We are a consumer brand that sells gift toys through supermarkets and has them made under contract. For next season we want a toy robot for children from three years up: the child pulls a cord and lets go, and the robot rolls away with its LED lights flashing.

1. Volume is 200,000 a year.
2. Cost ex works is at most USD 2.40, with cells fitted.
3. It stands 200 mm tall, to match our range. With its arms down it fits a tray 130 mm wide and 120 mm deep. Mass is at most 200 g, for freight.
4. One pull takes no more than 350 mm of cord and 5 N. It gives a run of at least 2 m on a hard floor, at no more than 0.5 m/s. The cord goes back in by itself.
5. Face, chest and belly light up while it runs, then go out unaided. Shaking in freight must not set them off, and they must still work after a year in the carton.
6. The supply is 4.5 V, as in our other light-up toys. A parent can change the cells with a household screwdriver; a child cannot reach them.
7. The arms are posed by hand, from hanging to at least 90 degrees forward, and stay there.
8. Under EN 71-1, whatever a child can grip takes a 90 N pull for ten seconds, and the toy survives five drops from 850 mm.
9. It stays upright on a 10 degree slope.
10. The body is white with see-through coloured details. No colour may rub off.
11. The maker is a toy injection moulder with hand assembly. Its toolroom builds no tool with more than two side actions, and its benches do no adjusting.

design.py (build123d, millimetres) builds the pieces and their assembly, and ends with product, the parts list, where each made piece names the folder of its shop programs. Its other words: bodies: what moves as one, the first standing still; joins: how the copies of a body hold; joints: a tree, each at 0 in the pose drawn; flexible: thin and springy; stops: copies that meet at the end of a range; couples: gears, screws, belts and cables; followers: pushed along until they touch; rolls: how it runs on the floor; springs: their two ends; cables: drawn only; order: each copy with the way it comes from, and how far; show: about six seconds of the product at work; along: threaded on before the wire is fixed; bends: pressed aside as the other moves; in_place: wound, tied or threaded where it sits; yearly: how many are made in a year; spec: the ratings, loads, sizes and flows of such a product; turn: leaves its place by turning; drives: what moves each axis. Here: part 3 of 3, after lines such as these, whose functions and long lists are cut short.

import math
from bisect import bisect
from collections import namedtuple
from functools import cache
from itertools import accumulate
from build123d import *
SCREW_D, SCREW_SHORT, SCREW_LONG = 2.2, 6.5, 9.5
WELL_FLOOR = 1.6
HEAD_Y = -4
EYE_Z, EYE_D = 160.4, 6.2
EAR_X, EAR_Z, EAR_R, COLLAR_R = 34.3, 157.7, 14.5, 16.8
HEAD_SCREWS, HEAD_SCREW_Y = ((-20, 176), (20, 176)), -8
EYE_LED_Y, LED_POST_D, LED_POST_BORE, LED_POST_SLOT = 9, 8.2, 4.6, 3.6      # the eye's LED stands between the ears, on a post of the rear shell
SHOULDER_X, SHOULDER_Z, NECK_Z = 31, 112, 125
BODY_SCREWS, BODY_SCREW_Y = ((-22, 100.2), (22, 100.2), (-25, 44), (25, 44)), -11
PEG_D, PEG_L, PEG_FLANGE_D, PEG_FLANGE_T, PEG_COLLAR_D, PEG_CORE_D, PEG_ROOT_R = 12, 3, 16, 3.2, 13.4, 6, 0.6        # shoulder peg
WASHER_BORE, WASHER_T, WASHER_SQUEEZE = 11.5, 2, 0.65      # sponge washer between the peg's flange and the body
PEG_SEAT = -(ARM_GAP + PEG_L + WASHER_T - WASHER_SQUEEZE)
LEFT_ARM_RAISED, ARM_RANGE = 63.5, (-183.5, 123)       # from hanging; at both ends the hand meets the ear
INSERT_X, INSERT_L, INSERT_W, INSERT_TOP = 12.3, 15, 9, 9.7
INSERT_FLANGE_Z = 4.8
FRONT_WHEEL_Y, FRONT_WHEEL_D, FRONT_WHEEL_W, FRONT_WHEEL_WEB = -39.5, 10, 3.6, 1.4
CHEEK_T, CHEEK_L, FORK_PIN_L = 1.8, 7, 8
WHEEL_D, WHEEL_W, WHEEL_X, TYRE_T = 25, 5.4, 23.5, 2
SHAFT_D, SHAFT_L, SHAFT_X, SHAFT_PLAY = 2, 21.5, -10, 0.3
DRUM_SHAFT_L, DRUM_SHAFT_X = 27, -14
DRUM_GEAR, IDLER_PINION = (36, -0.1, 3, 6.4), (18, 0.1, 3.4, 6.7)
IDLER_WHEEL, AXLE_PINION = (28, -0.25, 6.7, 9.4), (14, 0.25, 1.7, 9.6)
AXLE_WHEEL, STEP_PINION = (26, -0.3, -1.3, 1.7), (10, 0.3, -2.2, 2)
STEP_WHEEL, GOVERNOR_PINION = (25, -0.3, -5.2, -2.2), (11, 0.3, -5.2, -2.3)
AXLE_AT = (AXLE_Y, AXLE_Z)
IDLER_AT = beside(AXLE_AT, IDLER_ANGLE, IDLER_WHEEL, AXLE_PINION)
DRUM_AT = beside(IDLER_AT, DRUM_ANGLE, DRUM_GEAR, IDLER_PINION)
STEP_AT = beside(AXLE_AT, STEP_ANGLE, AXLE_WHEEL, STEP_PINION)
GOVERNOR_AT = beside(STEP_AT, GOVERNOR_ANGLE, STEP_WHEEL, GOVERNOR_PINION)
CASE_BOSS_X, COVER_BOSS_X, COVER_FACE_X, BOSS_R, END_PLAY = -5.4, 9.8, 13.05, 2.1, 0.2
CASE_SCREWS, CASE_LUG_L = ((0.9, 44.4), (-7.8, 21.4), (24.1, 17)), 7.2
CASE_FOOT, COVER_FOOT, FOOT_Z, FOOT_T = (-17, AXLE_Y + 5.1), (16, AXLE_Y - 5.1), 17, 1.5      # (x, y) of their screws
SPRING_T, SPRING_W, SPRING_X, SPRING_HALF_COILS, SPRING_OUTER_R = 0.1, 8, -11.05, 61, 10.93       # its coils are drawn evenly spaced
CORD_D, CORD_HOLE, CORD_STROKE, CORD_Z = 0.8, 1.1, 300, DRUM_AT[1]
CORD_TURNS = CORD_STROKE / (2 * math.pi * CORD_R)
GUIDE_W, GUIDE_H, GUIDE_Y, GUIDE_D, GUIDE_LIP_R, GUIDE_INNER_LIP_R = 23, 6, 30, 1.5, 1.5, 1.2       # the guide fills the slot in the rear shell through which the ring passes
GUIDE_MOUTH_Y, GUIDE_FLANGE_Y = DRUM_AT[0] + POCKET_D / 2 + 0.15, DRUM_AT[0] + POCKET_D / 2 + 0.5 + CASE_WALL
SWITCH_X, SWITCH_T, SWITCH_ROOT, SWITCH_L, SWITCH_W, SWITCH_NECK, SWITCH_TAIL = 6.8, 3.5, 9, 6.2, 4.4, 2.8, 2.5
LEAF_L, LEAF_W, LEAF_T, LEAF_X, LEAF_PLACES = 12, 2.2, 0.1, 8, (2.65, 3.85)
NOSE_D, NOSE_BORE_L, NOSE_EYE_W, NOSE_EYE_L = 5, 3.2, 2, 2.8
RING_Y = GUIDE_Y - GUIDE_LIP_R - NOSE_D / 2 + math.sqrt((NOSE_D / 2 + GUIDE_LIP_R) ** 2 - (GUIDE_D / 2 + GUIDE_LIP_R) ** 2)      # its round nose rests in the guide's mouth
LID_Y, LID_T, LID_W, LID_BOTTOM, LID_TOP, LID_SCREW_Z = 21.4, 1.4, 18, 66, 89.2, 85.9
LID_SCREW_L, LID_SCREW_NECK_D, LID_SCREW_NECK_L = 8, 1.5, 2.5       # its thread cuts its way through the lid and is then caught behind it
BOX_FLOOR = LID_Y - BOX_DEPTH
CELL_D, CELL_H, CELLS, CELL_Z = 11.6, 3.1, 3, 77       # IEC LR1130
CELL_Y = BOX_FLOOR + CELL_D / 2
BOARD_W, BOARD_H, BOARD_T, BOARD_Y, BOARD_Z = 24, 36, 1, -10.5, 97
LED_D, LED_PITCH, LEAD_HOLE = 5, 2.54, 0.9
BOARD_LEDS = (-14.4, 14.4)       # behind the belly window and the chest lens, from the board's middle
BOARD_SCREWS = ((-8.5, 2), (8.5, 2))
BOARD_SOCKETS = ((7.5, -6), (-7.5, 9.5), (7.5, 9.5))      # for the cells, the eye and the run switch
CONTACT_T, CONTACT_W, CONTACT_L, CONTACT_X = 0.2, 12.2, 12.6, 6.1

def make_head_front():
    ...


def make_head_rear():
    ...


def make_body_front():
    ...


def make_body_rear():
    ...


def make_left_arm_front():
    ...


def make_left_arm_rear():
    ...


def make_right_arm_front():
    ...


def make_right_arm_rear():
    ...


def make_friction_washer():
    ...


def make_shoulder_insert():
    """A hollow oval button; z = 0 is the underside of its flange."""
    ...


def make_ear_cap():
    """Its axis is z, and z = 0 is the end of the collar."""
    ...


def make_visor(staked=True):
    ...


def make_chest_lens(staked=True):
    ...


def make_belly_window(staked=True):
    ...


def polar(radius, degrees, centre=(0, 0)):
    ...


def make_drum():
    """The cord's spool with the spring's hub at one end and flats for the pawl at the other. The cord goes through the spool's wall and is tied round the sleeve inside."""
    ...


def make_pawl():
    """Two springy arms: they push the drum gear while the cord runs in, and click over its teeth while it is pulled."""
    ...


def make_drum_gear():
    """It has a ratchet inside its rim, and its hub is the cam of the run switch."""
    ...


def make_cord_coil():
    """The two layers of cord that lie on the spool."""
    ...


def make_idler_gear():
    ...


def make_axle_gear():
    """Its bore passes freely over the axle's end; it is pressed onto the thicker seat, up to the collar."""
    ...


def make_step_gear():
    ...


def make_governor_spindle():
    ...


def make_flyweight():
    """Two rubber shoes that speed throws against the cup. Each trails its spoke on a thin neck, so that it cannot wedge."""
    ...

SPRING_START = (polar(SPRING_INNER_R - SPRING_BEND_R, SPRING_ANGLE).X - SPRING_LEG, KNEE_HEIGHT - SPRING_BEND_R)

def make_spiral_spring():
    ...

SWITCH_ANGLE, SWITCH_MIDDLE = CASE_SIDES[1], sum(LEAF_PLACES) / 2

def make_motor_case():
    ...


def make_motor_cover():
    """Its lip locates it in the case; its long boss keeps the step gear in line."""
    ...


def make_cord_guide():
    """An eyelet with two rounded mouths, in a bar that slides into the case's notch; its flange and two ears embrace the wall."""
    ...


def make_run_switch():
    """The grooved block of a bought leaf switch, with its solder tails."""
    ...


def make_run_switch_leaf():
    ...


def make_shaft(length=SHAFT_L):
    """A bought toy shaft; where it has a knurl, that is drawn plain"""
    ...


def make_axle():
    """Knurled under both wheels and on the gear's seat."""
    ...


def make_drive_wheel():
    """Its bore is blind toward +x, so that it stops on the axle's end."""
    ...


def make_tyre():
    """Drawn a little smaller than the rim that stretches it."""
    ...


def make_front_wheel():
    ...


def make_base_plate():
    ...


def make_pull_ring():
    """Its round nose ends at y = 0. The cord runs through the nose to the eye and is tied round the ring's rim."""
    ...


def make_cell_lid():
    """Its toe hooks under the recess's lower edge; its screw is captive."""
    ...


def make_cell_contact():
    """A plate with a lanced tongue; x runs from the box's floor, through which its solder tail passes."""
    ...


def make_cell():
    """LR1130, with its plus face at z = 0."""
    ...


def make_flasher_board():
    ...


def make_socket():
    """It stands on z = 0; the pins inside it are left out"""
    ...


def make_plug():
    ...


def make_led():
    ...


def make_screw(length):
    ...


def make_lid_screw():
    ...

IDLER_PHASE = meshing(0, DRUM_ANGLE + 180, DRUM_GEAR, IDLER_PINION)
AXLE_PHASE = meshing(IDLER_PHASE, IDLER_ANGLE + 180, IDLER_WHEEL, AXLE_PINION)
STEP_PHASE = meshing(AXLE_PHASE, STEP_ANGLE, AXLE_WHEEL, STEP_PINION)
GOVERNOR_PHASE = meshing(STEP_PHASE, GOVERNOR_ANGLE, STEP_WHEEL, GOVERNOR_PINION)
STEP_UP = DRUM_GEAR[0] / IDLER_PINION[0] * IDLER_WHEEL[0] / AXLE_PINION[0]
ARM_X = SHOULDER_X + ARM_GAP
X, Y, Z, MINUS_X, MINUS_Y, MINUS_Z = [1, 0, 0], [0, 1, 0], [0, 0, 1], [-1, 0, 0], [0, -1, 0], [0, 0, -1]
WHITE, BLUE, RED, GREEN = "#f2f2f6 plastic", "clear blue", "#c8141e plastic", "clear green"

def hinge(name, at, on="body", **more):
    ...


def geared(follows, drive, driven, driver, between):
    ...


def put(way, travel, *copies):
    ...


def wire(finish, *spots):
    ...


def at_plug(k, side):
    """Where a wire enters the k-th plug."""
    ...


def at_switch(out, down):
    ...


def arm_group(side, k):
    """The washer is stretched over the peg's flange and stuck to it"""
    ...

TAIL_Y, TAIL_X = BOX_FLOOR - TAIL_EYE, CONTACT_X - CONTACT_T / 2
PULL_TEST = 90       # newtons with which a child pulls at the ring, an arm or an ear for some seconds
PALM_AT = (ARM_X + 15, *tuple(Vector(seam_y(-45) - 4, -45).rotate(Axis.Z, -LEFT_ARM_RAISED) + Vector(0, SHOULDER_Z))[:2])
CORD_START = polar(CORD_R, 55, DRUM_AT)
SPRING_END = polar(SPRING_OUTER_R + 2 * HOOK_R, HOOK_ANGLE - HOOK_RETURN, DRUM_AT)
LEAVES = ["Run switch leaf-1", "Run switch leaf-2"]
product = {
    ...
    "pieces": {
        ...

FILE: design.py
        # Only the turns on the spool are a piece; the free end is the first of the cables
        "Cord": {"bought": "braided polyester cord 0.8", "material": "fabric", "finish": "white fabric", "grams": 0.2},
        "Gear shaft": {"bought": f"toy shaft {SHAFT_D} x {SHAFT_L}, hard-drawn", "material": "spring steel", "finish": "nickel", "grams": 0.5},
        "Drum shaft": {"bought": f"toy shaft {SHAFT_D} x {DRUM_SHAFT_L}, hard-drawn, knurled under the gear", "material": "spring steel", "finish": "nickel", "grams": 0.65},
        "Friction washer": {"bought": f"self-adhesive EPDM sponge washer {WASHER_BORE} x {PEG_FLANGE_D} x {WASHER_T}", "material": "foam", "finish": "black foam", "grams": 0.03},
        "Fork pin": {"bought": f"toy axle pin {SHAFT_D} x {FORK_PIN_L}, knurled at one end", "material": "steel", "finish": "nickel", "grams": 0.2},
        "Cell": {"bought": "alkaline button cell LR1130 1.5 V", "material": "steel", "finish": "nickel", "grams": 1.1},

        "LED": {"bought": "LED 5"},       # diffused, so that they shine to the sides too
        "Run switch": {"bought": "leaf switch, normally open, 12 V 50 mA, slide-in", "material": "PA6", "finish": "black plastic", "grams": 0.12},
        "Run switch leaf": {"bought": "leaf switch, normally open, 12 V 50 mA, slide-in", "material": "phosphor bronze", "finish": "silver-plated", "grams": 0.02, "flexible": True},
        "Socket": {"bought": "board socket JST PH, 2 poles, keyed, 2 A", "material": "PA6", "finish": WHITE, "grams": 0.13},
        "Plug": {"bought": "crimped plug JST PH, 2 poles, keyed, 2 A", "material": "PA6", "finish": WHITE, "grams": 0.1},
        "Lid screw": {"bought": f"captive tapping screw {SCREW_D} x {LID_SCREW_L}, waisted", "material": "steel", "finish": "zinc steel", "grams": 0.33,
                      "threads": [{"male": True, "d": SCREW_D, "pitch": -1, "from": [0, 0, -LID_SCREW_NECK_L], "to": [0, 0, -LID_SCREW_L]}]},
        "Long screw": {"bought": f"TAPPING {SCREW_D}x{SCREW_LONG}"},
        "Short screw": {"bought": f"TAPPING {SCREW_D}x{SCREW_SHORT}"},
    },
    "bodies": {
        "body": ["Body front-1"],
        "left shoulder": ["Left arm front-1", "Left arm rear-1", "Shoulder insert-1", "Friction washer-1"],
        "right shoulder": ["Right arm front-1", "Right arm rear-1", "Shoulder insert-2", "Friction washer-2"],
        "cord": ["Pull ring-1"],
        "drum": ["Drum-1", "Cord-1", "Pawl-1"],
        "drum gear": ["Drum gear-1", "Drum shaft-1"],
        "idler gear": ["Idler gear-1"],
        "axle": ["Axle-1", "Axle gear-1", "Drive wheel-1", "Drive wheel-2", "Tyre-1", "Tyre-2"],
        "step gear": ["Step gear-1"],
        "governor": ["Governor spindle-1", "Flyweight-1"],
        "front wheel": ["Front wheel-1"],
        "run switch": ["Run switch leaf-1"],
    },
    "joins": [
        ["Visor-1", "Head front-1", "stake"], ["Chest lens-1", "Body front-1", "stake"], ["Belly window-1", "Body front-1", "stake"],
        ["Left arm rear-1", "Left arm front-1", "glue"], ["Right arm rear-1", "Right arm front-1", "glue"],       # solvent cement on seam and pins
        ["Fork pin-1", "Base plate-1", "press"], ["Drum gear-1", "Drum shaft-1", "press"], ["Axle gear-1", "Axle-1", "press"], *([f"Drive wheel-{k}", "Axle-1", "press"] for k in (1, 2)),      # on knurls
        # These rubber pieces are stretched on
        *([f"Tyre-{k}", f"Drive wheel-{k}", "press"] for k in (1, 2)), ["Flyweight-1", "Governor spindle-1", "press"],
        ["Cord-1", "Drum-1", "linked"],
        ["Friction washer-1", "Left arm front-1", "glue"], ["Friction washer-2", "Right arm front-1", "glue"],
        ["LED-1", "Flasher board-1", "solder"], ["LED-2", "Flasher board-1", "solder"], ["LED-3", "Head rear-1", "glue"], *([f"Cell contact-{k}", "Body rear-1", "glue"] for k in (1, 2)),

        *([f"Socket-{k}", "Flasher board-1", "solder"] for k in (1, 2, 3)), *([f"Plug-{k}", f"Socket-{k}", "press"] for k in (1, 2, 3)),
    ],
    "joints": [
        hinge("left shoulder", (0, SHOULDER_Z), axis=MINUS_X, range=[end - LEFT_ARM_RAISED for end in ARM_RANGE], holds_by=["Friction washer-1", "Body front-1"]),
        hinge("right shoulder", (0, SHOULDER_Z), axis=MINUS_X, range=list(ARM_RANGE), holds_by=["Friction washer-2", "Body front-1"]),
        # The pull ends where the cord is tied to the drum
        {"name": "cord", "type": "slide", "on": "body", "moves": "cord", "at": [0, GUIDE_Y, CORD_Z], "axis": Y, "range": [0, CORD_STROKE]},
        # The pawl lets the drum turn against its gear one way only
        hinge("drum", DRUM_AT, range=[-360 * CORD_TURNS, 0]), hinge("drum gear", DRUM_AT),
        hinge("idler gear", IDLER_AT), hinge("axle", AXLE_AT), hinge("step gear", STEP_AT), hinge("governor", GOVERNOR_AT), hinge("front wheel", (FRONT_WHEEL_Y, FRONT_WHEEL_D / 2)),
        hinge("run switch", at_switch(SWITCH_ROOT, LEAF_PLACES[0]), range=[-13, 0], flexes="Run switch leaf-1"),
    ],
    "stops": [{"joint": "cord", "at": 0, "between": ["Pull ring-1", "Cord guide-1"]}],
    "followers": [{"joint": "run switch", "between": ["Run switch leaf-1", "Drum gear-1"], "toward": 1}],
    # The spring, 1350 long, runs down at 22.4 coils, rests at 30.5 and has 37.8 with the cord right out; it would be tight at 40.7 (39.6 with 0.01 of grease a coil).
    # It gives 14 to 19 N mm at the drum: 2.4 to 3.3 N at the ring and, less a third for friction, 0.19 to 0.25 N at the floor for 2.3 m. Rolling takes 0.08 N, and 0.35 N would lift the front wheel;
    # the governor holds about 0.4 m/s. No controller moves an axis, so the list leaves this spring motor out
    "drives": [],
    "bends": [["Pawl-1", "Drum gear-1"], ["Run switch leaf-2", "Run switch leaf-1"]],
    "couples": [
        {"follows": "cord", "drive": "drum", "ratio": -CORD_STROKE / (360 * CORD_TURNS), "cable": True},
        geared("idler gear", "axle", IDLER_WHEEL, AXLE_PINION, ["Idler gear-1", "Axle gear-1"]),
        geared("drum gear", "idler gear", DRUM_GEAR, IDLER_PINION, ["Drum gear-1", "Idler gear-1"]),
        geared("step gear", "axle", STEP_PINION, AXLE_WHEEL, ["Step gear-1", "Axle gear-1"]),
        geared("governor", "step gear", GOVERNOR_PINION, STEP_WHEEL, ["Governor spindle-1", "Step gear-1"]),
    ],
    "springs": [{"copy": "Spiral spring-1", "from": ["body", [SPRING_X + SPRING_W / 2, SPRING_END.X, SPRING_END.Y]],
                 "to": ["drum", [SPRING_X + SPRING_W / 2, DRUM_AT[0] + SPRING_START[0], DRUM_AT[1] + SPRING_START[1]]]}],
    "rolls": {"along": MINUS_Y, "wheels": [["axle", "Tyre-1"], ["front wheel", "Front wheel-1"]]},
    # Supply: three LR1130 cells, 4.5 V and 30 mA at most, reach the board's first socket by a red and a black wire, with slack to plug them in before the shells close.
    # The cells come fitted, behind the lid in the back. The toy is drawn unpacked, without the film pull tab that parts them from one contact in the carton. A diode guards the chip against cells put in backwards.
    # The flasher chip drives three LEDs at 7 to 8 mA each: two stand on the board, the eye's is on the second socket, by a pair of wires through the neck.
    # The run switch, on the third socket, shuts and opens once in each turn of the drum gear. Each closing wakes the chip for two seconds, so the lamp flashes
    # while the wheels turn and no knock starts it; asleep it takes about 1 microampere, wherever the cam stops. The drive has no electrics.
    "cables": [
        {"d": CORD_D, "finish": "white fabric", "through": [["drum", [0, CORD_START.X, CORD_START.Y], [0, 0.82, -0.57]], ["body", [0, GUIDE_MOUTH_Y + 2, CORD_Z], Y], ["body", [0, GUIDE_Y - GUIDE_LIP_R - 1, CORD_Z], Y],
                                                            ["cord", [0, RING_Y + NOSE_BORE_L, CORD_Z], Y]]},
        *(wire(colour, ((-side * TAIL_X, TAIL_Y, CELL_Z), MINUS_Z), ((9 - 3 * side, TAIL_Y, 61 - side), X), ((18 + side, TAIL_Y, CELL_Z), Z), ((13, TAIL_Y + side, 91 + side), MINUS_X), at_plug(0, side))
          for colour, side in (("red plastic", -1), ("black plastic", 1))),
        *(wire(colour, ((side * LED_PITCH / 2, HEAD_Y + EYE_LED_Y + 4, EYE_Z), Y), ((side * LED_PITCH / 2, HEAD_Y + EYE_LED_Y + 8, EYE_Z - 6), MINUS_Z), ((side * LED_PITCH / 2, HEAD_Y + 3, NECK_Z + 5), MINUS_Z),
               ((side - 5, 2, 113), MINUS_Z), at_plug(1, side)) for colour, side in (("yellow plastic", -1), ("blue plastic", 1))),
        *(wire("green plastic", ((LEAF_X, *at_switch(SWITCH_ROOT + SWITCH_L + SWITCH_TAIL, place)), [0, *tuple(polar(1, SWITCH_ANGLE))[:2]]), ((11 + side, -11, 48), Z), ((14.5 + side, -5, 80), Z),
               ((13 + side, 3, 101), Z), at_plug(2, side)) for place, side in zip(LEAF_PLACES, (-1, 1))),
    ],
    "order": [
        # The spring's leg is set in the hub's slot, in view, and the spring is wound round the hub to the coils that it has at rest
        {"group": "drum", "steps": [{"put": ["Drum-1"]}, put(MINUS_X, 10, "Spiral spring-1"), {"put": ["Cord-1"], "in_place": "wound"}]},
        # The cord, cut to length, goes through the guide and is tied to ring and drum while it is slack
        {"group": "cord end", "steps": [{"put": ["Cord guide-1"]}, put(Y, 10, "Pull ring-1")]},
        {"group": "drum gear", "steps": [{"put": ["Drum shaft-1"]}, put(X, 12, "Drum gear-1")]},
        {"group": "axle", "steps": [{"put": ["Axle-1"]}, put(X, 35, "Axle gear-1")]},
        *({"group": f"wheel {k}", "steps": [{"put": [f"Drive wheel-{k}"]}, put(X, 8, f"Tyre-{k}")]} for k in (1, 2)),
        {"group": "motor", "steps": [
            {"put": ["Motor case-1"]}, put(X, 25, "Gear shaft-1", "Gear shaft-2"), put(X, 33, "Governor spindle-1"), put(MINUS_X, 10, "Flyweight-1"),
            # One gripper holds the drum by its flats until the other has slid the guide in; from then on the ring, resting on the guide, keeps the preload
            put(X, 25, "@drum"), put(X, 25, "@cord end"), put(X, 12, "Pawl-1"), put(X, 28, "@drum gear"), put(X, 20, "Step gear-1"), put(X, 40, "@axle"), put(X, 20, "Idler gear-1"),
            put(X, 8, "Run switch-1", *LEAVES), put(X, 25, "Motor cover-1"), put(X, 10, *(f"Short screw-{k}" for k in (5, 6, 7))), put(X, 10, "@wheel 1"), put(MINUS_X, 10, "@wheel 2")]},
        {"group": "base", "steps": [{"put": ["Base plate-1"]}, put(MINUS_Z, 12, "Front wheel-1"), put(X, 10, "Fork pin-1"), put(Z, 25, "@motor"), put(Z, 35, "Short screw-1", "Short screw-2")]},
        {"group": "board", "steps": [{"put": ["Flasher board-1"]}, put(MINUS_Y, 8, "LED-1", "LED-2"), put(Y, 8, "Socket-1", "Socket-2", "Socket-3")]},
        # The leads are soldered to the eye's LED, the run switch and the contacts' tails on the bench, with no cells in
        {"group": "back of the head", "steps": [{"put": ["Head rear-1"]}, put(MINUS_Y, 25, "LED-3")]},
        {"group": "back", "steps": [{"put": ["Body rear-1"]}, put(Y, 25, "Cell contact-1", "Cell contact-2")]},
        {"group": "head", "steps": [
            {"put": ["Head front-1"]}, put(MINUS_Y, 15, "Visor-1"), put(Y, 20, "Ear cap-1", "Ear cap-2"), put(Y, 20, "@back of the head"), put(Y, 45, "Long screw-5", "Long screw-6")]},
        arm_group("Left", 1), arm_group("Right", 2),
        {"put": ["Body front-1"]}, put(MINUS_Y, 15, "Chest lens-1", "Belly window-1"), put(Y, 25, "@board"), put(Y, 25, "Short screw-3", "Short screw-4"),
        put(Y, 50, "@base"), put(Y, 50, "@head"), put(Y, 70, "@Left arm"), put(Y, 45, "@Right arm"), put(Y, 10, "Plug-1", "Plug-2", "Plug-3"),
        # The ring, lying flat, passes through the slot in the rear shell
        put(Y, 75, "@back"), put(Y, 45, *(f"Long screw-{k}" for k in (1, 2, 3, 4))), *(put(Y, 20, f"Cell-{k}") for k in (1, 3, 2)),
        {**put(Y, 12, "Cell lid-1"), "turn": {"at": [0, LID_Y + LID_T, LID_BOTTOM], "axis": MINUS_X, "angle": 30}}, put(Y, 12, "Lid screw-1"),
    ],
    "show": [
        {"move": {"drum": -360 * CORD_TURNS, "left shoulder": -LEFT_ARM_RAISED}, "seconds": 1},
        {"move": {"drum": 0, "roll": CORD_TURNS * STEP_UP * math.pi * WHEEL_D}, "light": True, "seconds": 5, "steady": True},
        {"move": {"left shoulder": 110 - LEFT_ARM_RAISED, "right shoulder": 110}, "seconds": 1},
        {"move": {"left shoulder": 0, "right shoulder": 0}, "seconds": 1},
    ],
    "spec": {"size": [None, None, 200], "grams": 150, "volts": 4.5,
             "loads": [{"on": "Left arm front-1", "newtons": PULL_TEST, "way": X, "at": PALM_AT}, {"on": "Ear cap-1", "newtons": PULL_TEST, "way": X},
                       {"on": "Pull ring-1", "newtons": PULL_TEST, "way": Y}]},
}

if __name__ == "__main__":
    head, left_arm, right_arm = Location((0, HEAD_Y, 0)), Location((ARM_X, 0, SHOULDER_Z), (-LEFT_ARM_RAISED, 0, 0)), Location((-ARM_X, 0, SHOULDER_Z))
    board, switch = Location((0, BOARD_Y, BOARD_Z), (90, 0, 0)), Location((0, *DRUM_AT), (SWITCH_ANGLE, 0, 0))
    sockets = [board * Location((x, y, 0), (0, 180, 0)) for x, y in BOARD_SOCKETS]
    along_x, from_behind = (0, 90, 0), (-90, 0, 0)
    ear, insert, washer, shaft, wheel, tyre = make_ear_cap(), make_shoulder_insert(), make_friction_washer(), make_shaft(), make_drive_wheel(), make_tyre()
    contact, cell, led, short_screw, long_screw = make_cell_contact(), make_cell(), make_led(), make_screw(SCREW_SHORT), make_screw(SCREW_LONG)
    leaf, shroud, plug = make_run_switch_leaf(), make_socket(), make_plug()
    short_screws = [*(Location((x, y, FOOT_Z + FOOT_T + 0.03)) for x, y in (CASE_FOOT, COVER_FOOT)), *(Location((x, BOARD_Y, BOARD_Z + z), from_behind) for x, z in BOARD_SCREWS),
                    *(Location((COVER_FACE_X, y, z), along_x) for y, z in CASE_SCREWS)]
    long_screws = [*(Location((x, BODY_SCREW_Y + WELL_FLOOR, z), from_behind) for x, z in BODY_SCREWS), *(head * Location((x, HEAD_SCREW_Y + WELL_FLOOR, z), from_behind) for x, z in HEAD_SCREWS)]
    assembly = Compound(children=[
        Location() * make_body_front(),  # Body front-1
        Location() * make_body_rear(),  # Body rear-1
        Location() * make_chest_lens(),  # Chest lens-1
        Location() * make_belly_window(),  # Belly window-1
        head * make_head_front(),  # Head front-1

        head * make_head_rear(),  # Head rear-1
        head * make_visor(),  # Visor-1
        *[Plane((side * EAR_X, HEAD_Y, EAR_Z), x_dir=(0, 0, side), z_dir=(side, 0, 0)).location * ear for side in (1, -1)],  # Ear cap
        left_arm * make_left_arm_front(),  # Left arm front-1
        left_arm * make_left_arm_rear(),  # Left arm rear-1
        right_arm * make_right_arm_front(),  # Right arm front-1
        right_arm * make_right_arm_rear(),  # Right arm rear-1
        *[arm * Location((side * INSERT_X, 0, INSERT_FLANGE_Z)) * insert for arm, side in ((left_arm, 1), (right_arm, -1))],  # Shoulder insert
        *[Location((side * (ARM_X + PEG_SEAT), 0, SHOULDER_Z), (0, 90 * side, 0)) * washer for side in (1, -1)],  # Friction washer
        Location() * make_base_plate(),  # Base plate-1
        Location((0, FRONT_WHEEL_Y, FRONT_WHEEL_D / 2)) * make_front_wheel(),  # Front wheel-1
        Location((-FORK_PIN_L / 2, FRONT_WHEEL_Y, FRONT_WHEEL_D / 2), along_x) * make_shaft(FORK_PIN_L),  # Fork pin-1
        Location() * make_motor_case(),  # Motor case-1
        Location() * make_motor_cover(),  # Motor cover-1
        *[Location((SHAFT_X, *at), along_x) * shaft for at in (STEP_AT, IDLER_AT)],  # Gear shaft
        Location((DRUM_SHAFT_X, *DRUM_AT), along_x) * make_shaft(DRUM_SHAFT_L),  # Drum shaft-1
        Location((0, *DRUM_AT)) * make_spiral_spring(),  # Spiral spring-1
        Location((0, *DRUM_AT)) * make_drum(),  # Drum-1
        Location((0, *DRUM_AT)) * make_cord_coil(),  # Cord-1
        Location((0, *DRUM_AT)) * make_pawl(),  # Pawl-1
        Location((0, *DRUM_AT)) * make_drum_gear(),  # Drum gear-1
        Location((0, *IDLER_AT), (IDLER_PHASE, 0, 0)) * make_idler_gear(),  # Idler gear-1
        Location((0, *AXLE_AT)) * make_axle(),  # Axle-1
        Location((0, *AXLE_AT), (AXLE_PHASE, 0, 0)) * make_axle_gear(),  # Axle gear-1
        Location((0, *STEP_AT), (STEP_PHASE, 0, 0)) * make_step_gear(),  # Step gear-1
        Location((0, *GOVERNOR_AT), (GOVERNOR_PHASE, 0, 0)) * make_governor_spindle(),  # Governor spindle-1
        Location((0, *GOVERNOR_AT), (GOVERNOR_PHASE, 0, 0)) * make_flyweight(),  # Flyweight-1
        *[Location((side * WHEEL_X, *AXLE_AT), (0, 0, 90 - 90 * side)) * wheel for side in (1, -1)],  # Drive wheel
        *[Location((side * WHEEL_X, *AXLE_AT)) * tyre for side in (1, -1)],  # Tyre
        Location() * make_cord_guide(),  # Cord guide-1
        Location((0, RING_Y, CORD_Z)) * make_pull_ring(),  # Pull ring-1
        switch * make_run_switch(),  # Run switch-1
        *[switch * Location((LEAF_X, SWITCH_ROOT, place)) * leaf for place in LEAF_PLACES],  # Run switch leaf
        Location() * make_cell_lid(),  # Cell lid-1
        Location((0, LID_Y + LID_T, LID_SCREW_Z), from_behind) * make_lid_screw(),  # Lid screw-1
        *[Plane((side * CONTACT_X, BOX_FLOOR, CELL_Z), x_dir=(0, 1, 0), z_dir=(-side, 0, 0)).location * contact for side in (-1, 1)],  # Cell contact
        *[Location(((CELLS / 2 - k) * CELL_H, CELL_Y, CELL_Z), (0, -90, 0)) * cell for k in range(CELLS)],  # Cell

        board * make_flasher_board(),  # Flasher board-1
        *[place * led for place in (*(board * Location((0, y, BOARD_T)) for y in BOARD_LEDS), head * Location((0, EYE_LED_Y, EYE_Z), (90, 0, 0)))],  # LED
        *[place * shroud for place in sockets],  # Socket
        *[place * plug for place in sockets],  # Plug
        *[place * short_screw for place in short_screws],  # Short screw
        *[place * long_screw for place in long_screws],  # Long screw
    ])
